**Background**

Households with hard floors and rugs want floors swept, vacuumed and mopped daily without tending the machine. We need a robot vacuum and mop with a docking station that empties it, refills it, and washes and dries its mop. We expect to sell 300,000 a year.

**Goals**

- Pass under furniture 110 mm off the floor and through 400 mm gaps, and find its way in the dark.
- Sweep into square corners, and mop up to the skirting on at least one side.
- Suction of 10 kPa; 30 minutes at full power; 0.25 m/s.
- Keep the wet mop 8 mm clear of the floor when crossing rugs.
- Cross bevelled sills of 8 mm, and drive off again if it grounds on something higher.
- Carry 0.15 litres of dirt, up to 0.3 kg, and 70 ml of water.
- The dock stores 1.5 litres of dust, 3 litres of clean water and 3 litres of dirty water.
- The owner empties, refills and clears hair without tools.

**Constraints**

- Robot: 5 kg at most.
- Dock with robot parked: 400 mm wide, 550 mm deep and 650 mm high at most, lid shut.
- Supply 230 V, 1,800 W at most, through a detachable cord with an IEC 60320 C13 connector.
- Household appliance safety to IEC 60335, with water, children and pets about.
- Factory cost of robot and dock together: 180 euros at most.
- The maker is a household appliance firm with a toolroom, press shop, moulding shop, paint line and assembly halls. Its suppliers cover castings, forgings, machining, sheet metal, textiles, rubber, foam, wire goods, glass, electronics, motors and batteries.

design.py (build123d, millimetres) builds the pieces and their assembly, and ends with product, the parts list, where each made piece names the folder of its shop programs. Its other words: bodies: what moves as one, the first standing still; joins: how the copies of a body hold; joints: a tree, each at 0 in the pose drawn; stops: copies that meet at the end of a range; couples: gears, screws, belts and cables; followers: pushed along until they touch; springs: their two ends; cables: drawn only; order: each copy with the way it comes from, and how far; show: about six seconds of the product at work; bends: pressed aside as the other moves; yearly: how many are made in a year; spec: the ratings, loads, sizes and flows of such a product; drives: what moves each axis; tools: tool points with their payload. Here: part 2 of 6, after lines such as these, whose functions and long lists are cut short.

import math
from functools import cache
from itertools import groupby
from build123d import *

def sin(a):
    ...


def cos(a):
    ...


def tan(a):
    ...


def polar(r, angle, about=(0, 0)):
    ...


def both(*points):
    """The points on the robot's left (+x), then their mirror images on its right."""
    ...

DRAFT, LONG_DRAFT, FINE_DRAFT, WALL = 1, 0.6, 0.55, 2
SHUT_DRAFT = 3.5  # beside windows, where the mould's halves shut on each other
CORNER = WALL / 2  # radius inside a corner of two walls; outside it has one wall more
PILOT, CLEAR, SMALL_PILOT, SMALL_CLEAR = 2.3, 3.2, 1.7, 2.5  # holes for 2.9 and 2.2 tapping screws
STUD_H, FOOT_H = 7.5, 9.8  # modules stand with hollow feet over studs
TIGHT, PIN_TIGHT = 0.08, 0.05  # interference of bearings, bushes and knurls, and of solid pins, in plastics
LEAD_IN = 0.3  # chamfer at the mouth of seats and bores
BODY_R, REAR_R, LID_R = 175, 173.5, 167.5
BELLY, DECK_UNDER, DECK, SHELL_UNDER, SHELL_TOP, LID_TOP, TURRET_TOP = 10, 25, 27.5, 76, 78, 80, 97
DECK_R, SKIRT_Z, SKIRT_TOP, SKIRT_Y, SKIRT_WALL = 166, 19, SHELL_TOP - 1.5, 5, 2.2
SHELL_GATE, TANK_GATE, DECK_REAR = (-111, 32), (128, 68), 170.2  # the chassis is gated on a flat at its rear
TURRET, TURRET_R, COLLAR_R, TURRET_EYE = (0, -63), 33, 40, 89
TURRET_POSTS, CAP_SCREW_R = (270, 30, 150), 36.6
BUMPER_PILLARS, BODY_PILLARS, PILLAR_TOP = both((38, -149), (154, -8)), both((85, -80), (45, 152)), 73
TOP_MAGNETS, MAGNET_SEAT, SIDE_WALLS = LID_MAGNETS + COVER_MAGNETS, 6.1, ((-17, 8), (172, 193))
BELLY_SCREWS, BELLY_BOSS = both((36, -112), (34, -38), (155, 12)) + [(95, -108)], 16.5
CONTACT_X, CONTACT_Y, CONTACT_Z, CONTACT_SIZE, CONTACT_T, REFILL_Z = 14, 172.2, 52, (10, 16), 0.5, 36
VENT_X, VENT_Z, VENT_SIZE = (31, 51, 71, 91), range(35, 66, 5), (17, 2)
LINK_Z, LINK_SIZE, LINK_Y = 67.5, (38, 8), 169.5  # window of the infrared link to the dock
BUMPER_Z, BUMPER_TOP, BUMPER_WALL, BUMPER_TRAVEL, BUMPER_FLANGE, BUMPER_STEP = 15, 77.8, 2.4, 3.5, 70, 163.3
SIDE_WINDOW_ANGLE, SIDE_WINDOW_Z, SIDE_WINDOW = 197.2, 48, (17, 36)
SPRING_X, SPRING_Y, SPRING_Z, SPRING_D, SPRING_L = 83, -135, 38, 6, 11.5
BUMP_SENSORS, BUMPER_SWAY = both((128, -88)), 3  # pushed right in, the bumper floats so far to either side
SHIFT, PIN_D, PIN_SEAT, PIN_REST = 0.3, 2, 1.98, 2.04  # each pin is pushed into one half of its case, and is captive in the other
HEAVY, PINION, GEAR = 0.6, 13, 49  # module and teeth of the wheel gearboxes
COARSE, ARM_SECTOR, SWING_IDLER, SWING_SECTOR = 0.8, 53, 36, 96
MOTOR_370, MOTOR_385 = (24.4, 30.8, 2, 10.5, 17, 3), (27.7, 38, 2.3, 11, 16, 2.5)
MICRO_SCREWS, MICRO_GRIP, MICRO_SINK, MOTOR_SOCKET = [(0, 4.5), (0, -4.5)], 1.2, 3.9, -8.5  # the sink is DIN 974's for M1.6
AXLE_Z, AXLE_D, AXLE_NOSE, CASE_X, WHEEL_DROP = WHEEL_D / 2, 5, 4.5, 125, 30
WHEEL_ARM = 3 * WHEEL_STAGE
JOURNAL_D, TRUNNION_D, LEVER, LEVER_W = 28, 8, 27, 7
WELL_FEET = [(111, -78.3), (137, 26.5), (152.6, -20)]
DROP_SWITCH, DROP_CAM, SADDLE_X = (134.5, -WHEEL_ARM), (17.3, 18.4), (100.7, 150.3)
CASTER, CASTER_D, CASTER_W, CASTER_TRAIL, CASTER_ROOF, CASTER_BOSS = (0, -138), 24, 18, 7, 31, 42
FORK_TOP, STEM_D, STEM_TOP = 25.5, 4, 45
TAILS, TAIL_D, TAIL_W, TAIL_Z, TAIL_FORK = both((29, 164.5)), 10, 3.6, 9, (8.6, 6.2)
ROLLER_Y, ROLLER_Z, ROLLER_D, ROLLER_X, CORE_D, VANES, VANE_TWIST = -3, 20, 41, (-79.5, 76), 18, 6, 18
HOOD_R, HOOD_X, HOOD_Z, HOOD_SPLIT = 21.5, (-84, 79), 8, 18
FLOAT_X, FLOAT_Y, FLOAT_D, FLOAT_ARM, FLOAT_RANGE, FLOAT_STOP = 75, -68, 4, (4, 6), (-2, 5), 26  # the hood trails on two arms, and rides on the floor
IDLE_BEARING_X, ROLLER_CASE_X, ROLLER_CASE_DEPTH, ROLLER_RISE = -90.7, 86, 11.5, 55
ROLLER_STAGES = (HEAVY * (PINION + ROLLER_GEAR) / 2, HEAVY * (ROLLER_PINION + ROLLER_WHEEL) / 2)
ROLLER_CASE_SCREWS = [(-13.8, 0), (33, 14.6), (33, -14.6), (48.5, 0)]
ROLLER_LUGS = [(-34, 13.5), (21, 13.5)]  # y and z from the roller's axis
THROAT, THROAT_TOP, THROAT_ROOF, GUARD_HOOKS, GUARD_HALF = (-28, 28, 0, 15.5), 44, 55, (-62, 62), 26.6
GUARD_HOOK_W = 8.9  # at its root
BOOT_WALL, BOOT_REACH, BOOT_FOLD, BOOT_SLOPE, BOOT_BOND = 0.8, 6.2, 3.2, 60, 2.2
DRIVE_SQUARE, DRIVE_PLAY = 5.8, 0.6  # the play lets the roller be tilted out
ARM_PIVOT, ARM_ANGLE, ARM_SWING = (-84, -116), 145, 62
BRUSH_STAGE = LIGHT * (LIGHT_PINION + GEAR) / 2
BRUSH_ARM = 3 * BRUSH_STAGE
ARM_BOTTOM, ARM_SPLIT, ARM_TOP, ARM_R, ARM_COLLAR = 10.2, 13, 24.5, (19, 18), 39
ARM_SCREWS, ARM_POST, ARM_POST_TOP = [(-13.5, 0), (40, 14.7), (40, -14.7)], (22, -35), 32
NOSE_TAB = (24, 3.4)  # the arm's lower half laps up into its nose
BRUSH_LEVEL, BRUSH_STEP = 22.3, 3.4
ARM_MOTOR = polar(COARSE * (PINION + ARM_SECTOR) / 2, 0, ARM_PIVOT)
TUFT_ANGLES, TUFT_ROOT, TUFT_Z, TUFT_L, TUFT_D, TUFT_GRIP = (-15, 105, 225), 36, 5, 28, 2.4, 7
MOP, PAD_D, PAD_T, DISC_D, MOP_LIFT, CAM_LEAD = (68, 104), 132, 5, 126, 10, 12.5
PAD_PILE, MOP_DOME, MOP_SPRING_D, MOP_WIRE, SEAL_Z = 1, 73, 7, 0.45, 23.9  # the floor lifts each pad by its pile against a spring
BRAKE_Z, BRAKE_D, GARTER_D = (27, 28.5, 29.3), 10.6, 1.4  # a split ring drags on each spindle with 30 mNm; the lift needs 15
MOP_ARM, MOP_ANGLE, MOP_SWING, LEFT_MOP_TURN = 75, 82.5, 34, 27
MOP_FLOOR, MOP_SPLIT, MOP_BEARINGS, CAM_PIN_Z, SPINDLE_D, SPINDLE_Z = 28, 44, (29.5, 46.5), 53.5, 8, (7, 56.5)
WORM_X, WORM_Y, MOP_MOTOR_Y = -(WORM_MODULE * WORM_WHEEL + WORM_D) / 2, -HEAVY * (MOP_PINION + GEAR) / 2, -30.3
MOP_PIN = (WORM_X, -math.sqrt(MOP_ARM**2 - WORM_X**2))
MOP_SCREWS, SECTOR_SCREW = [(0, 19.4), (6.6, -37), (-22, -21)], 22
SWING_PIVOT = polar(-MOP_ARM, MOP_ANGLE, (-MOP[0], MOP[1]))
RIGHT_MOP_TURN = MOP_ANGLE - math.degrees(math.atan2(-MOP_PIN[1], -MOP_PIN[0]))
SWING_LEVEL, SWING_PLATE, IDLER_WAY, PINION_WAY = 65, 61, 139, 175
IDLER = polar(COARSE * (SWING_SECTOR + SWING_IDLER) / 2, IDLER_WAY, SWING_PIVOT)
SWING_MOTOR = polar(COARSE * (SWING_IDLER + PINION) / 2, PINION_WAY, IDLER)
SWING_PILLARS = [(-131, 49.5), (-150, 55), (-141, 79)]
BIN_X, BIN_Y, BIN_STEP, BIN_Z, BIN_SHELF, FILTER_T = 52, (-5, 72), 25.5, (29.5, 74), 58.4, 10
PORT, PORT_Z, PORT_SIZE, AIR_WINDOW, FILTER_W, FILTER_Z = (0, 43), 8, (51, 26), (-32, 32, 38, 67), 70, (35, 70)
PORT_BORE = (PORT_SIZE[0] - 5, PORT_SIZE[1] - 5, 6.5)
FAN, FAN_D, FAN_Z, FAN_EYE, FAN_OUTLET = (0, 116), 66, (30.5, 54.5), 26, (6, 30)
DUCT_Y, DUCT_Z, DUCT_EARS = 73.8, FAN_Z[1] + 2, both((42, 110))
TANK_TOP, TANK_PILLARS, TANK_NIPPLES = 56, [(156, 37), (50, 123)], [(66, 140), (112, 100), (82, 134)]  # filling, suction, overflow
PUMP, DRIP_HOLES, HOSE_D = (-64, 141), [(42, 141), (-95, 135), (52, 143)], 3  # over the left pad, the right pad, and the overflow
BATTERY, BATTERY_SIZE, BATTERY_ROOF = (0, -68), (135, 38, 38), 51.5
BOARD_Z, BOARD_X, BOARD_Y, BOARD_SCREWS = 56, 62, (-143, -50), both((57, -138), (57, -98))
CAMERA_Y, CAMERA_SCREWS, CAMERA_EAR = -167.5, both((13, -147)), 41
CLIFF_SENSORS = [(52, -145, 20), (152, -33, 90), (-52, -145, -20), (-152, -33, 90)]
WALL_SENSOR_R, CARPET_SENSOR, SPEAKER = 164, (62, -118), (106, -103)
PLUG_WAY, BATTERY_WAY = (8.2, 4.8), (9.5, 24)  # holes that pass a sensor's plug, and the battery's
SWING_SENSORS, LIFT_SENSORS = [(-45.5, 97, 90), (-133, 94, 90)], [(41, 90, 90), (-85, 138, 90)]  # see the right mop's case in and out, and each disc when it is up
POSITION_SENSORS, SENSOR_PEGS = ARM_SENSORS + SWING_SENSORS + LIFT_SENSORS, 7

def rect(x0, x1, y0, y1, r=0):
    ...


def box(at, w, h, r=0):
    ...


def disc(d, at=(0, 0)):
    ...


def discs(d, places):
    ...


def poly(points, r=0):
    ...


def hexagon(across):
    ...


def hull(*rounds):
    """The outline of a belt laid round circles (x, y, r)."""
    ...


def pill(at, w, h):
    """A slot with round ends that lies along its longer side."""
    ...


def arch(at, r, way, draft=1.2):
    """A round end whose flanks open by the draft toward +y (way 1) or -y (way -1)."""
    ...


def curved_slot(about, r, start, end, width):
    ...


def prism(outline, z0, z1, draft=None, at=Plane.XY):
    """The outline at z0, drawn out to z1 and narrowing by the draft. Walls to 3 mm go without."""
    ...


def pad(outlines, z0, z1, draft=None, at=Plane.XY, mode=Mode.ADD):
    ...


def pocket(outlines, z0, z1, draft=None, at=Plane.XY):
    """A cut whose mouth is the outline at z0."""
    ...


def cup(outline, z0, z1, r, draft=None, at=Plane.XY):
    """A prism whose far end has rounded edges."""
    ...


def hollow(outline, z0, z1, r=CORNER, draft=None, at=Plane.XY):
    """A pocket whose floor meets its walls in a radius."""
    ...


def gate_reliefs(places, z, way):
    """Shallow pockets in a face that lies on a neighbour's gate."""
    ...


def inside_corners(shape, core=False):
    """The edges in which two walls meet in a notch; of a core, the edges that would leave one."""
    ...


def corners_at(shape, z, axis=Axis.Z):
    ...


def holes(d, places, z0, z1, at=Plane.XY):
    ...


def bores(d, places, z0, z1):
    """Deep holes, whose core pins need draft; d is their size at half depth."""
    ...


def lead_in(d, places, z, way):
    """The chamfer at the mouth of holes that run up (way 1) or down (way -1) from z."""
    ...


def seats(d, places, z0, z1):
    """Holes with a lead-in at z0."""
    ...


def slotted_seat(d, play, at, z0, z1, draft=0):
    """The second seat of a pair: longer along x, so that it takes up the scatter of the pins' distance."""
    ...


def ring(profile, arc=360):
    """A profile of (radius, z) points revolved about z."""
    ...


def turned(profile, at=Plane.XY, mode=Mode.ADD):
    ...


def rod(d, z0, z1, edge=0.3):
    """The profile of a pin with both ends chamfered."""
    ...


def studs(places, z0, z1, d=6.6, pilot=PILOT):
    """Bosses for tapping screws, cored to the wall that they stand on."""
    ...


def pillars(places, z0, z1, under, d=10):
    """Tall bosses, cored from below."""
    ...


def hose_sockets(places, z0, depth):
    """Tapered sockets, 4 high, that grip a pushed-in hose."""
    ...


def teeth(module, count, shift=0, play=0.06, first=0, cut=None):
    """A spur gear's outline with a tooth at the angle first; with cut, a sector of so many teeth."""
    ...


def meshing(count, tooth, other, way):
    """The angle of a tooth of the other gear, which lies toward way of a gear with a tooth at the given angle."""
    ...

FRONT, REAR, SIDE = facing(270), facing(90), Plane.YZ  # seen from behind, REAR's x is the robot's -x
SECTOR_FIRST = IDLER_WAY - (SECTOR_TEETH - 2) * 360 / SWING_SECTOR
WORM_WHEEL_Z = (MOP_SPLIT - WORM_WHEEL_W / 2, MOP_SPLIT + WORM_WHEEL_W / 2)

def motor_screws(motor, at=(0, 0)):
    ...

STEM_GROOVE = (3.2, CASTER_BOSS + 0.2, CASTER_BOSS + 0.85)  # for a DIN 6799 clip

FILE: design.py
STEM_PROFILE = [(0, FORK_TOP - 1.2), (3.5, FORK_TOP - 1.2), (3.5, FORK_TOP), (STEM_D / 2, FORK_TOP), (STEM_D / 2, STEM_TOP - 0.4), (STEM_D / 2 - 0.4, STEM_TOP), (0, STEM_TOP)]


def make_caster_stem():
    d, z0, z1 = STEM_GROOVE
    with BuildPart() as part:
        turned(STEM_PROFILE)
        turned([(d / 2, z0), (3, z0), (3, z1), (d / 2, z1)], mode=Mode.SUBTRACT)
    return part.part


def tail_bores():
    return [prism(disc(PIN_D - PIN_TIGHT, (0, TAIL_Z)), way * (TAIL_W / 2 - 0.5), way * 40, 0, SIDE) for way in (1, -1)]


def make_tail_fork():
    """Its top is keyed in a recess under the deck."""
    top, foot = DECK_UNDER + 1, TAIL_Z - 2.6
    with BuildPart() as part:
        pad(box((0, 0), *TAIL_FORK, 1), top, foot, FINE_DRAFT)
        pocket(box((0, 0), TAIL_W + 1.1, 10), foot, TAIL_Z + TAIL_D / 2 + 0.8, FINE_DRAFT)  # with room for the roller's gate
        bores(SMALL_PILOT, [(0, 0)], top, top - 9)
        add(tail_bores(), mode=Mode.SUBTRACT)
    return part.part


def make_tail_roller():
    r, w, bore = TAIL_D / 2, TAIL_W / 2, PIN_D / 2 + 0.1
    with BuildPart() as part:
        turned([(bore, LEAD_IN - w), (bore + LEAD_IN, -w), (r - 0.8, -w), (r - 0.1, 0.8 - w), (r, 0), (r - 0.1, w - 0.8), (r - 0.8, w), (bore + LEAD_IN, w), (bore, w - LEAD_IN)])
    return part.part


# ---------------------------------------------------------------- roller
ROLLER_AXIS = (ROLLER_Y, ROLLER_Z)
ROLLER_L = ROLLER_X[1] - ROLLER_X[0]
ROLLER_MOTOR = (sum(ROLLER_STAGES), 0)
ROLLER_PLANE = Plane((ROLLER_CASE_X, *ROLLER_AXIS), x_dir=(0, -cos(ROLLER_RISE), sin(ROLLER_RISE)), z_dir=(1, 0, 0))
ROLLER_EARS = [tuple(ROLLER_PLANE.to_local_coords(Vector(ROLLER_CASE_X, ROLLER_Y + y, ROLLER_Z + z)))[:2] for y, z in ROLLER_LUGS]
HOOD_HALF, HOOD_END = HOOD_R + 2.6, IDLE_BEARING_X - 2.4


def hood_pilots():
    return [prism(disc(SMALL_PILOT, (ROLLER_Y + y, ROLLER_Z + z)), ROLLER_CASE_X - 6, 140, 0, SIDE) for y, z in ROLLER_LUGS]


def throat_plan(grow=0):
    t0, t1, u0, u1 = THROAT
    return rect(t0 - grow, t1 + grow, u0 - grow, u1 + grow, 2 + grow)


def guard_eyes(near, far, width):
    """Outlines at the guard's four hooks, so far ahead of the roller's axis or behind it."""
    return [rect(x - width / 2, x + width / 2, *sorted(ROLLER_Y + way * d for d in (near, far))) for x in GUARD_HOOKS for way in (1, -1)]


def float_stop(angle):
    """The height at which the hood's arms meet their stop, at that end of their swing."""
    return HOOD_SPLIT + math.copysign(FLOAT_ARM[1] / 2, angle) / cos(angle) + FLOAT_STOP * tan(angle)


def hood_skin():
    return prism(rect(HOOD_X[0] - 2.2, HOOD_X[1] + 2.2, ROLLER_Y - 40, ROLLER_Y + 40), HOOD_SPLIT, THROAT_TOP, LONG_DRAFT) & prism(arch(ROLLER_AXIS, HOOD_R + WALL, -1), -120, 120, 0, SIDE)


def drive_way():
    """The gap in the hood's end through which the roller is driven."""
    r, shoulder, depth = 5.2, 2.2, 20
    outline = [(shoulder, r), (r - 0.1, shoulder), (r - 0.1 + (shoulder + depth) * tan(SHUT_DRAFT), -depth)]
    points = [(ROLLER_Y + y, ROLLER_Z + z) for y, z in outline + [(-y, z) for y, z in outline[::-1]]]
    return prism(poly(points[::-1]), HOOD_X[1] - 2, 130, 0, SIDE)


def make_roller_hood():
    """The suction chamber, with the throat that rises to the bin, and the two arms by whose trunnions it is pulled."""
    (x0, x1), (w, h), z = HOOD_X, FLOAT_ARM, HOOD_SPLIT
    front = ROLLER_Y - HOOD_R - 1
    arms = [rect(x - w / 2, x + w / 2, FLOAT_Y - 4, front) for x in (FLOAT_X, -FLOAT_X)]
    shelves = [rect(FLOAT_X, ROLLER_CASE_X, ROLLER_Y + y - 2.3, ROLLER_Y + y + 2.3) for y, _ in ROLLER_LUGS]
    room = (prism(rect(x0, x1, -60, 60), HOOD_Z, THROAT_TOP, LONG_DRAFT) & prism(arch(ROLLER_AXIS, HOOD_R, -1), -120, 120, 0, SIDE)).solid()
    with BuildPart() as part:
        add(hood_skin())
        pad(rect(x0 - 2.2, x1 + 2.2, ROLLER_Y - HOOD_HALF, ROLLER_Y + HOOD_HALF), z, HOOD_Z, LONG_DRAFT)
        pad(throat_plan(2.4), z, THROAT_TOP, LONG_DRAFT)
        for end in (HOOD_Z, ROLLER_Z + 7.7):
            pad(rect(HOOD_END, x0, ROLLER_Y - 8.2, ROLLER_Y + 8.2, 1), z, end)
        for end in (z - h / 2, z + h / 2):
            pad(arms, z, end, DRAFT)
        for way in (1, -1):
            turned(rod(FLOAT_D, 0, 7), Plane((way * FLOAT_X, FLOAT_Y, z), z_dir=(way, 0, 0)))
        pad(shelves, z, ROLLER_Z + ROLLER_LUGS[0][1] + 3, FINE_DRAFT)
        pad(guard_eyes(HOOD_R + 1, GUARD_HALF + 2.7, 15), z, z - 2.5)
        pocket(guard_eyes(HOOD_HALF + 0.05, GUARD_HALF + 0.48, 9), z, z - 2.5)
        add(room.fillet(CORNER, inside_corners(room, core=True).filter_by_position(Axis.Z, HOOD_Z + 1, THROAT_TOP)), mode=Mode.SUBTRACT)
        pocket(throat_plan(0.25), ROLLER_Z, THROAT_TOP, LONG_DRAFT)
        add(drive_way(), mode=Mode.SUBTRACT)
        pocket(arch(ROLLER_AXIS, 4.6, -1), IDLE_BEARING_X, x0 + 2, 0, SIDE)
        pocket(arch(ROLLER_AXIS, 5.5, -1), IDLE_BEARING_X - 0.4, IDLE_BEARING_X + 5.3, 0, SIDE)  # seat of a 685 bearing
        add(hood_pilots(), mode=Mode.SUBTRACT)
    return part.part


BOOT_TOP, BOOT_FOOT = THROAT_ROOF - 0.5, THROAT_TOP - 2.7
BOOT_CREST = BOOT_TOP - 2 * BOOT_FOLD


def boot_cone(wide, narrow, z, way):
    """One flank of a fold, from its wide edge at z, upward or downward."""
    return prism(throat_plan(wide), z, z + way * (wide - narrow) / tan(BOOT_SLOPE), BOOT_SLOPE)


def boot_bore():
    crest = BOOT_REACH - BOOT_WALL / cos(BOOT_SLOPE)
    waist, mouth = crest - BOOT_FOLD * tan(BOOT_SLOPE), BOOT_REACH - BOOT_BOND
    lip = BOOT_TOP - (crest - mouth) / tan(BOOT_SLOPE)
    with BuildPart() as part:
        pad(throat_plan(mouth), lip, THROAT_ROOF)
        add([boot_cone(mouth, waist, lip, -1), boot_cone(crest, waist, BOOT_CREST, 1), boot_cone(crest, waist, BOOT_CREST, -1)])
        pad(throat_plan(waist), BOOT_CREST - BOOT_FOLD, BOOT_FOOT)
    return part.part


def make_throat_boot():
    """A bellows of 40 Shore A: its flange is bonded under the chassis's roof, and its foot into the hood's throat."""
    waist, foot = BOOT_REACH - BOOT_FOLD * tan(BOOT_SLOPE), 0.1
    knee = BOOT_CREST - (BOOT_REACH - foot) / tan(BOOT_SLOPE)
    with BuildPart() as part:
        pad(throat_plan(BOOT_REACH), BOOT_TOP, THROAT_ROOF)
        add([boot_cone(BOOT_REACH, waist, BOOT_TOP, -1), boot_cone(BOOT_REACH, waist, BOOT_CREST, 1), boot_cone(BOOT_REACH, foot, BOOT_CREST, -1)])
        pad(throat_plan(foot), knee, BOOT_FOOT)
        add(boot_bore(), mode=Mode.SUBTRACT)
    return part.part


def guard_plan(inset=0):
    return rect(HOOD_END + inset, HOOD_X[1] + 2.2 - inset, ROLLER_Y - GUARD_HALF + inset, ROLLER_Y + GUARD_HALF - inset, 3 - inset)


GUARD_BARB, GUARD_SOLE = HOOD_SPLIT + 0.52, HOOD_Z - 4.5  # where the hooks are widest, and the underside


def guard_skin():
    return prism(guard_plan(), GUARD_BARB, GUARD_SOLE, FINE_DRAFT)


def make_roller_guard():
    """Its four hooks catch in the hood's eyes and let go at a pull; its post holds the idle bearing up, and two runners carry the deck."""
    sole, runner = GUARD_SOLE, 60
    skid = poly([(ROLLER_Y + y, z) for y, z in ((-21.5, sole), (21.5, sole), (27.4, HOOD_Z), (-27.4, HOOD_Z))])
    with BuildPart() as part:
        add(guard_skin())
        pad(skid, -120, 120, 0, SIDE, Mode.INTERSECT)
        pocket(rect(ROLLER_X[0] - 2.5, ROLLER_X[1] + 2.5, ROLLER_Y - 21, ROLLER_Y + 21, 2), HOOD_Z, HOOD_Z - 2.3, DRAFT)
        pocket(rect(ROLLER_X[0] - 1, ROLLER_X[1] + 1, ROLLER_Y - 15.5, ROLLER_Y + 15.5, 1), HOOD_Z - 2.3, sole, DRAFT)
        pad(box((IDLE_BEARING_X + 2.5, ROLLER_Y), 3.6, 9), HOOD_Z, ROLLER_Z - 2)
        for x in (ROLLER_X[0] - 5, ROLLER_X[1] + 3.3):
            add(prism(box((x, ROLLER_Y), 2.8, 50), sole, 0) & prism(disc(2 * runner, (ROLLER_Y, runner - 0.2)), -120, 120, 0, SIDE))
        holes(11, [ROLLER_AXIS], IDLE_BEARING_X, IDLE_BEARING_X + 5, SIDE)
        for way in (1, -1):
            edge = lambda d, z: (ROLLER_Y + way * (GUARD_HALF + d), z)
            stem = lambda z: edge((z - GUARD_BARB) * tan(FINE_DRAFT), z)
            hook = poly([edge(-1.4, HOOD_Z), stem(HOOD_Z), stem(GUARD_BARB - 0.8), edge(1.1, GUARD_BARB), edge(-0.3, GUARD_BARB + 3), edge(-1.15, GUARD_BARB + 3)])
            add([prism(hook, x - 5, x + 5, 0, SIDE) & prism(box((x, ROLLER_Y), GUARD_HOOK_W, 70), HOOD_Z, DECK, SHUT_DRAFT) for x in GUARD_HOOKS])
    return part.part


SCRAPER = [(21.3, GUARD_SOLE), (15.7, GUARD_SOLE), (12.5, 0.4), (12.5, 0), (13.3, 0), (16.8, GUARD_SOLE - 1.1), (21.3, GUARD_SOLE - 1.1)]  # from the roller's axis


def make_scraper():
    """The soft lip behind the mouth, which seals the deck to the floor."""
    with BuildPart() as part:
        pad(poly(SCRAPER), *ROLLER_X, 0, SIDE)
    return part.part


def make_roller_core():
    with BuildPart() as part:
        pad(disc(CORE_D), 0, ROLLER_L, 0)
        holes(CORE_D - 2 * WALL, [(0, 0)], 0, ROLLER_L)
    return part.part


def make_roller_sleeve():
    """Six rubber vanes in a chevron, which works dirt toward the throat."""
    with BuildSketch() as section:
        Circle(CORE_D / 2 + 1.5)
        with PolarLocations(0, VANES):
            Polygon((CORE_D / 2, -1), (ROLLER_D / 2 - 0.05, -0.6), (ROLLER_D / 2 - 0.05, 0.6), (CORE_D / 2, 1), align=None)
    with BuildPart() as part:
        add(Solid.extrude_linear_with_rotation(section.face(), (0, 0, 0), (0, 0, ROLLER_L / 2), VANE_TWIST))
        mirror(about=Plane.XY)
        holes(CORE_D, [(0, 0)], -ROLLER_L / 2, ROLLER_L / 2)
    return part.part


def roller_plug():
    r = CORE_D / 2 - WALL
    turned([(0, 0), (r - 2.2, 0), (r - 2, -8), (r - 0.5, -8), (r - 0.1, -7), (r - 0.02, 0), (11.5, 0), (11.5, 2), (0, 2)])


def make_drive_plug():
    with BuildPart() as part:
        roller_plug()
        pad(box((0, 0), DRIVE_SQUARE, DRIVE_SQUARE, 0.8), 2, ROLLER_CASE_X + 1 - ROLLER_X[1], FINE_DRAFT)
        pocket(disc(2.6), 0, 9, FINE_DRAFT)
    return part.part


def make_idle_plug():
    end, seat = ROLLER_X[0] - IDLE_BEARING_X, (5 + TIGHT) / 2
    with BuildPart() as part:
        roller_plug()
        turned([(0, 2), (3.3, 2), (3.3, end - 5), (seat, end - 5), (seat, end - 2.1), (2.2, end - 0.2), (0, end - 0.2)])
        pocket(disc(2), 0, end - 2, FINE_DRAFT)
    return part.part


def roller_case_plan(inset=0):
    return hull((0, 0, 13.8 - inset), (ROLLER_STAGES[0], 0, 22.2 - inset), (*ROLLER_MOTOR, 14.5 - inset))


def make_roller_case():
    pin = [(ROLLER_STAGES[0], 0)]
    with BuildPart() as part:
        pad(roller_case_plan(), 0, ROLLER_CASE_DEPTH, FINE_DRAFT)
        pad([hull((*ear, 3.4), (ear[0] * 0.6 + 5, ear[1] * 0.6, 5)) for ear in ROLLER_EARS], 0, WALL)
        hollow(roller_case_plan(2.1), ROLLER_CASE_DEPTH, WALL, CORNER, FINE_DRAFT)
        pad(discs(5, ROLLER_CASE_SCREWS), 0, ROLLER_CASE_DEPTH, FINE_DRAFT)
        pad(disc(25), 0, -4.2)
        pad(discs(5.4, pin), -3, WALL + 0.25, FINE_DRAFT)
        turned([(0, WALL), (10.8, WALL), ((21 - TIGHT) / 2, -0.2), ((21 - TIGHT) / 2, -3), (9.2, -3), (9, -4.2), (0, -4.2)], mode=Mode.SUBTRACT)  # seat of a 6801 bearing
        seats(PIN_SEAT, pin, WALL + 0.25, -1.7)
        holes(10.2, [ROLLER_MOTOR], 0, WALL)
        holes(2.7, motor_screws(MOTOR_385, ROLLER_MOTOR), 0, WALL)
        holes(SMALL_CLEAR, ROLLER_EARS, 0, WALL)
        bores(SMALL_PILOT, ROLLER_CASE_SCREWS, ROLLER_CASE_DEPTH, 3)
    return part.part


def make_roller_cover():
    z0, z1 = ROLLER_CASE_DEPTH, ROLLER_CASE_DEPTH + WALL
    with BuildPart() as part:
        pad([roller_case_plan(0.1), disc(5.4, ROLLER_CASE_SCREWS[0])], z0, z1)
        pad(disc(5.4, (ROLLER_STAGES[0], 0)), z0, z0 - 0.3)
        seats(PIN_REST, [(ROLLER_STAGES[0], 0)], z0 - 0.3, z1 - 1.1)
        holes(SMALL_CLEAR, ROLLER_CASE_SCREWS, z0, z1)
    return part.part


# ---------------------------------------------------------------- side brush
BRUSH_PINS, BRUSH = [(BRUSH_STAGE, 0), (2 * BRUSH_STAGE, 0)], (BRUSH_ARM, 0)
ARM_TEETH, BRUSH_PIN_Z = 12, 9.6
ARM_FIRST = -ARM_ANGLE - (ARM_TEETH - 1.5) * 360 / ARM_SECTOR


def brush_arm_plan(inset=0):
    return hull((0, 0, ARM_R[0] - inset), (*BRUSH, ARM_R[1] - inset))


def make_arm_top():
    """Upper half of the arm: the motor's sleeve is its pivot, and its tail is toothed."""
    roof = ARM_TOP - 1.8
    with BuildPart() as part:
        pad(brush_arm_plan(), ARM_TOP - 4, ARM_SPLIT)
        pad(brush_arm_plan(), ARM_TOP - 4, ARM_TOP, 8)
        pad(teeth(COARSE, ARM_SECTOR, -SHIFT, 0.08, ARM_FIRST, ARM_TEETH), ARM_TOP - 4, ARM_TOP - 1)
        pocket(brush_arm_plan(2.1), ARM_SPLIT, roof)
        pocket(box((BRUSH_ARM + 14, 0), 12, NOSE_TAB[0] + 0.5), ARM_SPLIT, ARM_SPLIT + NOSE_TAB[1] + 0.25)
        pad(disc(JOURNAL_D), ARM_TOP, ARM_COLLAR + 1, FINE_DRAFT)
        pocket(disc(MOTOR_370[0] + 0.45), ARM_COLLAR + 1, ARM_TOP, FINE_DRAFT)
        pad(disc(5, polar(*ARM_POST)), ARM_TOP, ARM_POST_TOP + 0.2, FINE_DRAFT)
        bores(SMALL_PILOT, [polar(*ARM_POST)], ARM_POST_TOP + 1, ARM_TOP)
        pad(discs(4.8, ARM_SCREWS), roof, ARM_SPLIT, FINE_DRAFT)
        bores(SMALL_PILOT, ARM_SCREWS, ARM_SPLIT, roof)
        for level, at in enumerate(BRUSH_PINS):
            end = BRUSH_LEVEL - level * BRUSH_STEP + 0.2
            pad(disc(5, at), roof, end)
            seats(PIN_SEAT, [at], end, ARM_TOP - 0.8)
        seats(5.5, [BRUSH], roof, ARM_TOP)
        lead_in(MOTOR_370[0] + 0.45, [(0, 0)], ARM_COLLAR + 1, -1)
        holes(6.6, [(0, 0)], roof, ARM_TOP)
        holes(3.2, motor_screws(MOTOR_370), roof, ARM_TOP)
    return part.part


def make_arm_bottom():
    floor, seat = ARM_BOTTOM + 1.8, ARM_SPLIT
    with BuildPart() as part:
        pad(brush_arm_plan(0.13), ARM_SPLIT, ARM_BOTTOM, 15)
        pocket(brush_arm_plan(2.3), ARM_SPLIT, floor)
        lap = seat + NOSE_TAB[1]
        add((prism(disc(2 * ARM_R[1] - 0.4, BRUSH), seat, lap) - prism(disc(2 * ARM_R[1] - 4, BRUSH), lap, seat)) & prism(box((BRUSH_ARM + 14, 0), 12, NOSE_TAB[0]), seat, lap))
        pad(discs(4.8, ARM_SCREWS), floor, seat)
        pad(disc(13, BRUSH), ARM_BOTTOM, 9)
        pad(discs(5, BRUSH_PINS), ARM_BOTTOM, BRUSH_PIN_Z - 1)
        seats(9 - TIGHT, [BRUSH], floor, 9)  # seat of the sintered bush
        tops = [BRUSH_LEVEL - level * BRUSH_STEP - 6.8 for level in (0, 1)]
        for at, top in zip(BRUSH_PINS, tops):
            pad(disc(5, at), floor, top)
        seats(PIN_REST, BRUSH_PINS[:1], tops[0], BRUSH_PIN_Z)
        slotted_seat(PIN_REST, 0.4, BRUSH_PINS[1], tops[1], BRUSH_PIN_Z)
        holes(SMALL_CLEAR, ARM_SCREWS, ARM_BOTTOM, seat)
        holes(4.5, ARM_SCREWS, ARM_BOTTOM, ARM_BOTTOM + 0.8)
    return part.part


TUFT_BEND = 24  # the arms trail


def tuft_plane(angle):
    """Where a tuft leaves its arm; z runs along the tuft."""
    return Plane((*polar(TUFT_ROOT, angle), TUFT_Z), x_dir=(*polar(1, angle + TUFT_BEND + 90), 0), z_dir=(*polar(1, angle + TUFT_BEND), 0))


def make_brush_hub():
    with BuildPart() as part:
        turned([(0, 2.6), (7, 2.6), (10, TUFT_Z - 0.5), (10, 7.2), (9, 8), (0, 8)])
        for angle in TUFT_ANGLES:
            end = polar(TUFT_ROOT, angle)
            knee = polar(-11, angle + TUFT_BEND, end)
            pad(hull((*polar(7, angle - 14), 2.6), (*knee, 1.8)), TUFT_Z - 1.4, TUFT_Z + 1.4)
            pad(box((0, 0), 4.6, 4.2, 1.4), -12, 0, 0, tuft_plane(angle))
        pocket(box((0, 0), 4.85, 4.85, 0.5), 8, 5, 0)
        holes(3.4, [(0, 0)], 2.6, 5)  # stretches over the shaft's knob
        holes(4.8, [(0, 0)], 2.6, 4)
        for angle in TUFT_ANGLES:
            holes(TUFT_D, [(0, 0)], -TUFT_GRIP, 0, tuft_plane(angle))
    return part.part


def make_hair_seal():
    with BuildPart() as part:
        turned([(3.5, 0), (7, 0), (7, 1), (3.5, 1)])
    return part.part


# ---------------------------------------------------------------- mops
def mop_plan(inset=0):
    corners = [(WORM_X - 9.3, -22), (WORM_X - 9.3, -62), (WORM_X + 9.3, -62)]
    return hull((0, 0, 18.3 - inset), *[(*c, 5 - inset) for c in corners])


WORM_PLANE = Plane((WORM_X, 0, MOP_SPLIT), x_dir=(1, 0, 0), z_dir=(0, 1, 0))
MOP_MOTOR_TAIL = MOP_MOTOR_Y - MOTOR_370[1]

def mop_motor_room():
    """Bed of the motor, hole for its nose, tunnel of the worm, and way out for the leads."""
    r, face, tail = MOTOR_370[0] / 2, MOP_MOTOR_Y, MOP_MOTOR_TAIL - 3.6
    turned([(0, tail), (r, tail + 0.2), (r, face), (3.3, face + 0.1), (3.3, face + 1.8), (6, face + 1.9), (6, -13), (0, -12.8)], WORM_PLANE, Mode.SUBTRACT)
    holes(4, [(MOTOR_SOCKET, 0)], tail + 1, tail - 5, WORM_PLANE)


def mop_case_skin():
    return prism(mop_plan(), MOP_SPLIT, MOP_FLOOR)


def make_mop_case():
    floor, low = MOP_FLOOR + WALL, MOP_BEARINGS[0]
    with BuildPart() as part:
        add(mop_case_skin())
        pad([disc(10, MOP_PIN), box((WORM_X, MOP_PIN[1] + 6), 3, 6)], MOP_SPLIT, MOP_FLOOR, LONG_DRAFT)
        pad(discs(5.2, MOP_SCREWS[:1]), MOP_SPLIT, MOP_FLOOR, FINE_DRAFT)
        hollow(mop_plan(WALL), MOP_SPLIT, floor)
        pad(disc(25), floor, low + 5)
        fillet(corners_at(part.part, floor), CORNER)
        pad(discs(5, MOP_SCREWS[1:]), floor, MOP_SPLIT, FINE_DRAFT)
        for y in (MOP_MOTOR_Y + 0.95, MOP_MOTOR_Y - 8, MOP_MOTOR_TAIL + 1):  # bulkhead and cradles
            pad(rect(WORM_X - 13, WORM_X + (13 if y < MOP_MOTOR_Y else 12), y - 1.05, y + 1.05), floor, MOP_SPLIT, FINE_DRAFT)
        mop_motor_room()
        pad(box((WORM_X, MOP_MOTOR_TAIL + 2), 2.9, 3.8), floor, MOP_SPLIT - MOTOR_370[0] / 2 + 1.1)  # keys the motor by its notch
        pad(disc(18), MOP_FLOOR, SEAL_Z - 1)
        seats(21 - TIGHT, [(0, 0)], low + 5, low)  # seat of a 6801 bearing
        holes(16, [(0, 0)], low, low - 0.6)
        seats(13.8, [(0, 0)], low - 0.6, SEAL_Z)  # seat of the seal
        pocket(rect(-1.6, 1.6, 0, 8.7), low, BRAKE_Z[1])  # keys the brake ring
        seats(SPINDLE_D + 0.3, [(0, 0)], SEAL_Z - 1, SEAL_Z)
        pad(disc(5.4, (0, WORM_Y)), floor, 34.6)
        seats(PIN_SEAT, [(0, WORM_Y)], 34.6, MOP_FLOOR + 1)
        bores(4.3, [MOP_PIN], MOP_SPLIT, MOP_FLOOR)
        lead_in(4.2, [MOP_PIN], MOP_FLOOR, 1)
        bores(SMALL_PILOT, MOP_SCREWS, MOP_SPLIT, MOP_SPLIT - 7)
        bores(SMALL_PILOT, MOP_SCREWS[:2], MOP_FLOOR, MOP_FLOOR + 7)
    return part.part


def make_mop_lid():
    z, high, r = MOP_SPLIT, MOP_BEARINGS[1], MOTOR_370[0] / 2 + WALL
    sector, roof = (WORM_X, MOP_PIN[1] + SECTOR_SCREW), WORM_WHEEL_Z[1] + 0.2
    with BuildPart() as part:
        turned([(0, -66.9), (r, -66.6), (r, MOP_MOTOR_Y + 1.7), (8, MOP_MOTOR_Y + 1.9), (8, -11), (0, -10.8)], WORM_PLANE)
        pad(mop_plan(), z, z + 30, 0, mode=Mode.INTERSECT)
        pad([mop_plan(), disc(5.6, MOP_SCREWS[0]), box((WORM_X, MOP_PIN[1] + 6), 6, 6)], z, z + WALL)
        pad(hull((0, 0, 14.6), (0, WORM_Y, 10.8)), z + WALL, roof + WALL)
        pad(curved_slot((0, 0), 15.6, -5, 165, 1.2), z, z - 1.5)  # pilots the lid in the case
        turned([(0, z), (12.7, z), (12.5, high + 7), (9.7, high + 7), (9.5, MOP_DOME + 1), (8.5, MOP_DOME + WALL), (0, MOP_DOME + WALL)])
        pad(disc(5.6, (0, WORM_Y)), z, 53)
        pad(disc(10, MOP_PIN), z, SWING_LEVEL, LONG_DRAFT)
        pad(disc(5.6, sector), z + 10, SWING_LEVEL, LONG_DRAFT)
        mop_motor_room()
        pocket(hull((0, 0, 12.6), (0, WORM_Y, 8.8)), z, roof)
        seats(21 - TIGHT, [(0, 0)], roof, high + 5)  # seat of a 6801 bearing
        holes(17, [(0, 0)], z, high + 5.4)
        pocket(disc(15.4), high + 5, MOP_DOME)
        pad(disc(5.6), MOP_DOME, MOP_DOME - 6)  # guides the spring
        pocket(disc(2.4), MOP_DOME + WALL, MOP_DOME - 4.5)
        seats(PIN_REST, [(0, WORM_Y)], roof, 51.5)
        bores(4.35, [MOP_PIN], z, SWING_LEVEL)
        holes(SMALL_CLEAR, MOP_SCREWS, z, z + WALL)
        bores(SMALL_PILOT, [sector], SWING_LEVEL, SWING_LEVEL - 7)
    return part.part


SPINDLE_HEX, SPINDLE_HEX_TOP = 6, 13
SPINDLE_PROFILE = [(0, SPINDLE_Z[0]), (3.5, SPINDLE_Z[0]), (3.5, SPINDLE_HEX_TOP), (SPINDLE_D / 2, SPINDLE_HEX_TOP + 0.5), (SPINDLE_D / 2, SPINDLE_Z[1] - 0.5), (3.5, SPINDLE_Z[1]), (0, SPINDLE_Z[1])]


def make_mop_spindle():
    with BuildPart() as part:
        pad(hexagon(SPINDLE_HEX), SPINDLE_Z[0], SPINDLE_HEX_TOP, 0)
        turned([(0, SPINDLE_HEX_TOP), *SPINDLE_PROFILE[2:]])
        holes(PIN_D, [(0, CAM_PIN_Z)], -5, 5, SIDE)
    return part.part


def make_mop_disc():
    r, top = DISC_D / 2, PAD_T + WALL
    with BuildPart() as part:
        turned([(0, 2.4), (5.8, 2.4), (6, PAD_T), (r, PAD_T), (r - 0.2, top + 1), (r - 2, top + 1), (r - 2.2, top), (31, top), (30.5, top + 1.2), (28.8, top + 1.2), (28.5, top), (5.9, top), (5.7, 12.5), (0, 12.5)])
        pocket(hexagon(SPINDLE_HEX + 0.3), 12.5, SPINDLE_Z[0], FINE_DRAFT)
        pocket(disc(8.2), 12.5, 11.5, 45)
        holes(MAGNET_SEAT, [(0, 0)], SPINDLE_Z[0], SPINDLE_Z[0] - 3)
        pocket([poly([polar(r - 6.5, a), polar(r - 3.8, a + 2), polar(r - 3.8, a + 9), polar(r - 6.5, a + 7)]) for a in range(0, 360, 12)], top, PAD_T)
        pad([Rot(0, 0, a) * rect(32.5, 43, -0.6, 0.6) for a in range(0, 360, 5)], top, top + 0.4)  # fine rays, and a fine ring
        turned([(52.2, top), (52.5, top - 0.3), (53.5, top - 0.3), (53.8, top)], mode=Mode.SUBTRACT)
        pocket([poly([polar(16, a), polar(26.5, a), polar(26.5, a + 32), polar(16, a + 32)], 1.5) for a in range(0, 360, 45)], top, PAD_T)
    return part.part


def make_brake_ring():
    """Split, and closed on the spindle by a garter spring; its lug stands in the case, so the spindle lags and its pin climbs the cam."""
    (low, neck, top), r, bore = BRAKE_Z, BRAKE_D / 2, SPINDLE_D / 2 - 0.03
    with BuildPart() as part:
        turned([(bore, low + 0.5), (bore + 0.5, low), (r, low), (r, neck), (6.7, neck), (6.7, top), (bore, top)])
        pad(rect(-1.5, 1.5, r, 8.5), neck, top)
        pocket(rect(-0.6, 0.6, -8, 0), low, top)
    return part.part


PAD_HOLE = 28


def make_mop_pad():
    with BuildPart() as part:
        pad(disc(PAD_D), 0, PAD_T + PAD_PILE, 0)
        holes(PAD_HOLE, [(0, 0)], 0, PAD_T + PAD_PILE)
    return part.part


SWING_MOTOR_TURN = meshing(SWING_IDLER, meshing(SWING_SECTOR, SECTOR_FIRST, SWING_IDLER, IDLER_WAY), PINION, PINION_WAY)
SWING_PLATE_TOP = SWING_PLATE + DECK - DECK_UNDER


def micro_mount(at, face, back):
    """Holes for a micro gear motor that stands on the face, with its screws' heads sunk in the back."""
    screws = [(at[0] + x, at[1] + y) for x, y in MICRO_SCREWS]
    holes(4.2, [at], face, back)
    holes(1.8, screws, face, back)
    pocket(hull(*[(*screw, MICRO_SINK / 2) for screw in screws]), back, face + math.copysign(MICRO_GRIP, back - face))


def make_swing_plate():
    top = SWING_PLATE_TOP
    with BuildPart() as part:
        pad(hull((*IDLER, 6), *[(*at, 5) for at in SWING_PILLARS]), SWING_PLATE, top)
        pad(disc(8, IDLER), top, SWING_LEVEL - 0.1)
        pad(disc(4.6, IDLER), top, SWING_LEVEL + 3.7, FINE_DRAFT)
        holes(SMALL_PILOT, [IDLER], SWING_PLATE, SWING_LEVEL + 4)
        micro_mount(SWING_MOTOR, SWING_PLATE, top)
        holes(CLEAR, SWING_PILLARS, SWING_PLATE, top)
    return part.part


# ---------------------------------------------------------------- body
def half_disc(r, y):
    """The part of a circle that lies behind y."""
    return (disc(2 * r) & rect(-200, 200, y, 200)).face()


def pegs_of(at, angle=0, pitch=9):
    return [polar(way * pitch / 2, angle, at) for way in (1, -1)]


def mop_point(local, side):
    """A point of the left (1) or right (-1) mop unit, seen from above."""
    turn = LEFT_MOP_TURN if side > 0 else RIGHT_MOP_TURN
    return polar(local[1], turn + 90, polar(local[0], turn, (side * MOP[0], MOP[1])))


MOP_PIVOTS = [mop_point(MOP_PIN, 1), SWING_PIVOT]
PIVOT_Z, PIVOT_L = 20.8, 55
LEFT_MOP_SCREWS = [mop_point(at, 1) for at in MOP_SCREWS[:2]]
WALL_SENSOR = polar(WALL_SENSOR_R - 0.6, SIDE_WINDOW_ANGLE)
BATTERY_LEAD = (BATTERY_SIZE[0] / 2 + 5, BATTERY[1])


def chassis_openings():
    wheels = [poly([(s * x, y) for x, y in ((104.5, -71.8), (146.3, -71.8), (146.3, 20), (125.6, 20), (125.6, 37), (104.5, 37))], 2) for s in (1, -1)]
    motors = [rect(*sorted((s * 87, s * 99.4)), -70.6, -41, 1) for s in (1, -1)]
    roller = [rect(HOOD_END - 0.8, 101.8, ROLLER_Y - HOOD_HALF - 0.9, ROLLER_Y + HOOD_HALF + 1.2, 1), rect(42, 99.3, -41.5, 0, 1), rect(84, 101.8, -40.4, 0, 1)]
    return wheels + motors + roller + guard_eyes(0, GUARD_HALF + 3.5, 16.6)


def saddle_keels():
    """The inner saddles reach below the deck."""
    return [prism(box((side * SADDLE_X[0], -WHEEL_ARM), 2.6, JOURNAL_D + 6.4), DECK_UNDER, 19, SHUT_DRAFT) for side in (1, -1)]


def throat_bridge():
    """Stands over the floating hood, and carries the fixed end of its boot."""
    top = THROAT_ROOF + WALL
    return prism(rect(-39.5, 39.5, THROAT[2] - 9, 40), DECK, top, SHUT_DRAFT) & prism(rect(-50, 50, -20, BIN_STEP - 0.6), DECK, top, LONG_DRAFT)


def boot_room():
    """The bridge's inside, open to the front; its corners are as round as the boot's flange allows."""
    room = (prism(rect(-37.3, 37.3, -20, 40), DECK_UNDER, THROAT_ROOF, SHUT_DRAFT) & prism(rect(-50, 50, -18, BIN_STEP - 2.9), DECK_UNDER, THROAT_ROOF, LONG_DRAFT)).solid()
    return room.fillet(0.6, [edge for edge in room.edges() if edge.center().Y > 0 and edge.center().Z > DECK])


def plug_ways(places):
    return [Pos(x, y) * Rot(0, 0, a) * box((0, 0), *PLUG_WAY, 1) for x, y, a in places]


def make_chassis():
    post_way = ARM_ANGLE + ARM_POST[1]
    battery = lambda grow: rect(-BATTERY_SIZE[0] / 2 - 1 - grow, BATTERY_LEAD[0] + 4 + grow, BATTERY[1] - 20 - grow, BATTERY[1] + 20 + grow, 3 + grow)
    with BuildPart() as part:
        pad([disc(2 * DECK_R), half_disc(REAR_R - SKIRT_WALL - 0.4, SKIRT_Y + 1)], DECK_UNDER, DECK)
        add([cup(battery(2.2), DECK, BATTERY_ROOF + 2.2, CORNER + 2.2), prism(disc(52, CASTER), DECK, CASTER_ROOF + 2.5)])
        pad([curved_slot((0, 0), DECK_R - 2.8, *span, 2.4) for span in SIDE_WALLS], DECK, 62, LONG_DRAFT)  # bridge the wheels' and the roller's openings
        pad([disc(FAN_D + 8, FAN), disc(26, PUMP)], DECK, DECK + 7)
        pad(disc(JOURNAL_D + 5, ARM_PIVOT), DECK, ARM_COLLAR)
        fillet(corners_at(part.part, DECK), CORNER)
        pocket(chassis_openings() + [rect(-30, 30, DECK_REAR, 180)], DECK, DECK_UNDER)
        gate_reliefs([TANK_GATE], DECK, -1)
        add(saddle_keels())
        add(throat_bridge())
        add(boot_room(), mode=Mode.SUBTRACT)
        pocket(arch(polar(ROLLER_Y - FLOAT_Y, FLOAT_RANGE[1], (FLOAT_Y, ROLLER_Z)), HOOD_R + 4.1, -1), -40, 40, 0, SIDE)
        pocket(throat_plan(), THROAT_ROOF, THROAT_ROOF + WALL)
        for side in (1, -1):  # hangers of the hood's trunnions, and its upper stops
            pad(box((side * (FLOAT_X + 4.6), FLOAT_Y), 4.6, 9), DECK_UNDER, HOOD_SPLIT - FLOAT_D / 2)
            pocket(arch((FLOAT_Y, HOOD_SPLIT), FLOAT_D / 2 + 0.12, -1), side * FLOAT_X, side * (FLOAT_X + 8), 0, SIDE)
            pad(box((side * FLOAT_X, FLOAT_Y + FLOAT_STOP - 1.5), 4, 3), DECK_UNDER, float_stop(FLOAT_RANGE[1]))
        pocket([box(at, TAIL_FORK[0] + 0.2, TAIL_FORK[1] + 0.2, 1) for at in TAILS], DECK_UNDER, DECK_UNDER + 1)
        holes(SMALL_CLEAR, TAILS, DECK_UNDER, DECK)
        for side in (1, -1):  # saddles of the wheel arms
            for x, d, reach in ((SADDLE_X[0], JOURNAL_D, 4.2), (SADDLE_X[1], TRUNNION_D, 1.4)):
                pad(box((side * x, -WHEEL_ARM), 2.6, d + 6.4), DECK, AXLE_Z, LONG_DRAFT)
                pocket(arch((-WHEEL_ARM, AXLE_Z), d / 2 + 0.15, 1), side * (x - 1.4), side * (x + reach), 0, SIDE)
        hollow(battery(0), DECK_UNDER, BATTERY_ROOF)
        pad([box((BATTERY_SIZE[0] / 2 + 1.1, BATTERY[1] + way * 16.5), 2, 8) for way in (1, -1)], BATTERY_ROOF, DECK, LONG_DRAFT)
        pocket(box((BATTERY_LEAD[0] - 1.5, BATTERY_LEAD[1]), *BATTERY_WAY, 1), BATTERY_ROOF, BATTERY_ROOF + 3)
        pad([rect(x - 0.9, x + 0.9, -84, BOARD_Y[1] - 2) for x in (-36, 0, 36)], BATTERY_ROOF + 2.2, BOARD_Z)
        pad(disc(9.6, CASTER), CASTER_ROOF, CASTER_BOSS)
        hollow(disc(47, CASTER), DECK_UNDER, CASTER_ROOF)
        seats(STEM_D + 0.2, [CASTER], CASTER_ROOF, CASTER_BOSS)
        studs(CAMERA_SCREWS, CASTER_ROOF + 2.5, CAMERA_EAR)
        pad(curved_slot(ARM_PIVOT, ARM_POST[0], post_way, post_way + ARM_SWING, 9.6), DECK, ARM_POST_TOP, LONG_DRAFT)
        for side in (1, -1):  # troughs of the bumper springs
            pad(rect(side * SPRING_X - 5.2, side * SPRING_X + 5.2, SPRING_Y - 5.5, SPRING_Y + 3.2), DECK, SPRING_Z + 3, LONG_DRAFT)
            pocket(rect(side * SPRING_X - 3.25, side * SPRING_X + 3.25, SPRING_Y - 7, SPRING_Y + 0.03), SPRING_Z + 3, SPRING_Z - SPRING_D / 2 - 0.1, LONG_DRAFT)
            pocket(rect(side * SPRING_X - 3, side * SPRING_X + 3, SPRING_Y - 3.4, SPRING_Y), DECK_UNDER, SPRING_Z - 5.3)
        pocket(disc(JOURNAL_D + 0.45, ARM_PIVOT), DECK_UNDER, ARM_COLLAR, FINE_DRAFT)
        lead_in(JOURNAL_D + 0.45, [ARM_PIVOT], DECK_UNDER, 1)
        pocket(curved_slot(ARM_PIVOT, ARM_POST[0], post_way, post_way + ARM_SWING, 5.3), DECK_UNDER, ARM_POST_TOP, FINE_DRAFT)
        micro_mount(ARM_MOTOR, DECK, DECK_UNDER)
        studs(both(*WELL_FEET), DECK, DECK + STUD_H)
        studs(BELLY_SCREWS, DECK_UNDER, BELLY_BOSS)
        pad([rect(x - 1.2, x + 1.2, y - 6.3, y + 5.6) for x, y in BUMPER_PILLARS], DECK, BUMPER_FLANGE - 0.1, LONG_DRAFT)  # the bumper's lugs slide on these
        pad(discs(6.4, BUMPER_PILLARS), BUMPER_FLANGE - 0.1, PILLAR_TOP, 0)
        pillars(BUMPER_PILLARS, DECK, BUMPER_FLANGE - 0.1, DECK_UNDER)
        pocket(discs(PILOT + 0.2, BUMPER_PILLARS), PILLAR_TOP, BUMPER_FLANGE - 0.1)
        for places, top in ((BODY_PILLARS, PILLAR_TOP), (BOARD_SCREWS, BOARD_Z), (SWING_PILLARS, SWING_PLATE), (TANK_PILLARS, TANK_TOP), (DUCT_EARS, DUCT_Z)):
            pillars(places, DECK, top, DECK_UNDER, 9.4)
        pad(discs(9, MOP_PIVOTS), DECK_UNDER, 19)
        pad(discs(9, MOP_PIVOTS) + discs(6, LEFT_MOP_SCREWS), DECK, MOP_FLOOR)
        seats(4 - PIN_TIGHT, MOP_PIVOTS, MOP_FLOOR, PIVOT_Z)  # the top shell keeps the pins in
        holes(SMALL_CLEAR, LEFT_MOP_SCREWS, DECK_UNDER, MOP_FLOOR)
        pocket([disc(18.5, MOP), curved_slot(SWING_PIVOT, MOP_ARM, MOP_ANGLE, MOP_ANGLE + MOP_SWING, 19.4)], DECK, DECK_UNDER)
        pad(box(PORT, *PORT_SIZE, 9), DECK_UNDER, PORT_Z, LONG_DRAFT)  # chimney through which the dock empties the bin
        pocket(box(PORT, *PORT_BORE), DECK, PORT_Z, LONG_DRAFT)
        pad([rect(x - 0.9, x + 0.9, BIN_STEP + 4, BIN_Y[1] - 4) for x in (-40, 40)], DECK, BIN_Z[0])
        pad([box(at, 2, 28) for at in both((BIN_X + 1.1, 50))], DECK, BIN_Z[0] + 8)  # locate the bin
        hollow(disc(FAN_D + 4.1, FAN), DECK + 7, DECK, CORNER, FINE_DRAFT)
        pocket(disc(22.3, PUMP), DECK + 7, DECK, FINE_DRAFT)
        mounts = [p for x, y, a in CLIFF_SENSORS for p in pegs_of((x, y), a, 13)] + [p for at in BUMP_SENSORS for p in pegs_of(at, 0, 7)]
        mounts += [p for x, y, a in POSITION_SENSORS for p in pegs_of((x, y), a, SENSOR_PEGS)]
        holes(2.1, mounts + pegs_of(WALL_SENSOR, SIDE_WINDOW_ANGLE + 90, 7) + pegs_of(CARPET_SENSOR, 0, 12) + pegs_of(SPEAKER, 45, 18), DECK_UNDER, DECK)
        pocket(plug_ways(CLIFF_SENSORS + [(*CARPET_SENSOR, 90)]) + discs(3, [at[:2] for at in LIFT_SENSORS]), DECK_UNDER, DECK)
        hose_sockets(DRIP_HOLES, DECK, DECK - DECK_UNDER)
    return part.part


BELLY_Y, BELLY_REAR, BELLY_R = 23, 29.4, 166.8


def belly_skin():
    plan = poly([(-180, -180), (180, -180), (180, BELLY_Y), (101, BELLY_Y), (101, BELLY_REAR), (-101, BELLY_REAR), (-101, BELLY_Y), (-180, BELLY_Y)], 2)
    return ring([(0, BELLY), (163, BELLY), (BELLY_R - 0.6, BUMPER_Z), (BELLY_R, DECK_UNDER), (0, DECK_UNDER)]) & prism(plan, DECK_UNDER, BELLY, SHUT_DRAFT)


def arm_sweep(grow):
    return hull((*ARM_PIVOT, ARM_R[0] + grow + 3), *[(*polar(BRUSH_ARM, ARM_ANGLE + ARM_SWING * k / 3, ARM_PIVOT), ARM_R[1] + grow) for k in range(4)])


def make_bottom_cover():
    floor = BELLY + WALL
    with BuildPart() as part:
        add(belly_skin())
        room = ring([(0, floor), (162.1, floor), (BELLY_R - 2.6, BUMPER_Z + 0.7), (BELLY_R - 2, DECK_UNDER), (0, DECK_UNDER)])
        add(room & prism(rect(-180, 180, -180, BELLY_REAR - WALL), DECK_UNDER, BELLY, SHUT_DRAFT), mode=Mode.SUBTRACT)
        fillet(corners_at(part.part, floor), CORNER)
        pad(discs(10.6, BELLY_SCREWS), floor, BELLY_BOSS)
        pocket(discs(6.6, BELLY_SCREWS), BELLY, BELLY_BOSS - 2.3)
        holes(CLEAR, BELLY_SCREWS, BELLY, BELLY_BOSS)
        pad([box(at, 2.4, 9) for at in both((FLOAT_X + 4.6, FLOAT_Y))], floor, HOOD_SPLIT - FLOAT_D / 2 - 0.12)  # shut the hood's hangers
        pad([box(at, 6, 2) for at in both((FLOAT_X, FLOAT_Y + FLOAT_STOP - 1))], floor, float_stop(FLOAT_RANGE[0]))  # its lower stops
        wheels = [rect(*sorted((s * 103.5, s * 146.8)), -68, 40, 3) for s in (1, -1)]
        roller = [rect(HOOD_END - 1, 101.8, ROLLER_Y - GUARD_HALF - 1.4, ROLLER_Y + GUARD_HALF + 1.6, 2), rect(83, 110, -33, BELLY_Y + 1.5)]
        pocket(wheels + roller + [arm_sweep(1.5)], DECK_UNDER + 1, BELLY - 0.1, LONG_DRAFT)
        pocket([box((x, BELLY_REAR), 10.4, 8) for x, _ in MOP_PIVOTS], DECK_UNDER, 18.5)
        pocket([disc(47, CASTER), disc(10, CARPET_SENSOR)] + [Pos(x, y) * Rot(0, 0, a) * box((0, 0), 15, 6, 2.5) for x, y, a in CLIFF_SENSORS], BELLY, floor)
    return part.part


def top_shell_skin():
    return ring([(0, SKIRT_Z), (REAR_R, SKIRT_Z), (REAR_R - 0.6, SKIRT_TOP), (REAR_R - 1, SHELL_TOP - 0.4), (REAR_R - 2.1, SHELL_TOP), (0, SHELL_TOP)])


def behind_bumper():
    return prism(rect(-230, 230, SKIRT_Y, 230), SHELL_TOP, SKIRT_Z, LONG_DRAFT)


def top_shell_ports():
    """Exhaust grille, seats of the contacts, the filling hole and the link's window, all drawn to the rear."""
    w, h = CONTACT_SIZE
    vents = [pill(at, *VENT_SIZE) for at in both(*[(x, z) for x in VENT_X for z in VENT_Z])]
    tools = [prism(o, 230, math.sqrt(170**2 - (abs(o.center().X) + VENT_SIZE[0] / 2) ** 2) - 0.5, 0, REAR) for o in vents]
    tools += [prism(o, 230, 168.5, 0, REAR) for o in (disc(12.1, (0, REFILL_Z)), pill((0, LINK_Z), LINK_SIZE[0] + 0.1, LINK_SIZE[1] + 0.1))]
    for x in (CONTACT_X, -CONTACT_X):
        slots = [prism(box((x, CONTACT_Z + way * (h / 2 - 0.9)), w + 0.1, 1.8), CONTACT_Y, 168.5, 0, REAR) for way in (1, -1)]
        tools.append(prism(box((x, CONTACT_Z), w + 0.1, h), CONTACT_Y, 230, 0, REAR) + slots)
    return tools


CAP_SCREWS = [polar(CAP_SCREW_R, a, TURRET) for a in TURRET_POSTS]
CAP_BOSS, MAGNET_Z = 72.4, SHELL_TOP - 3
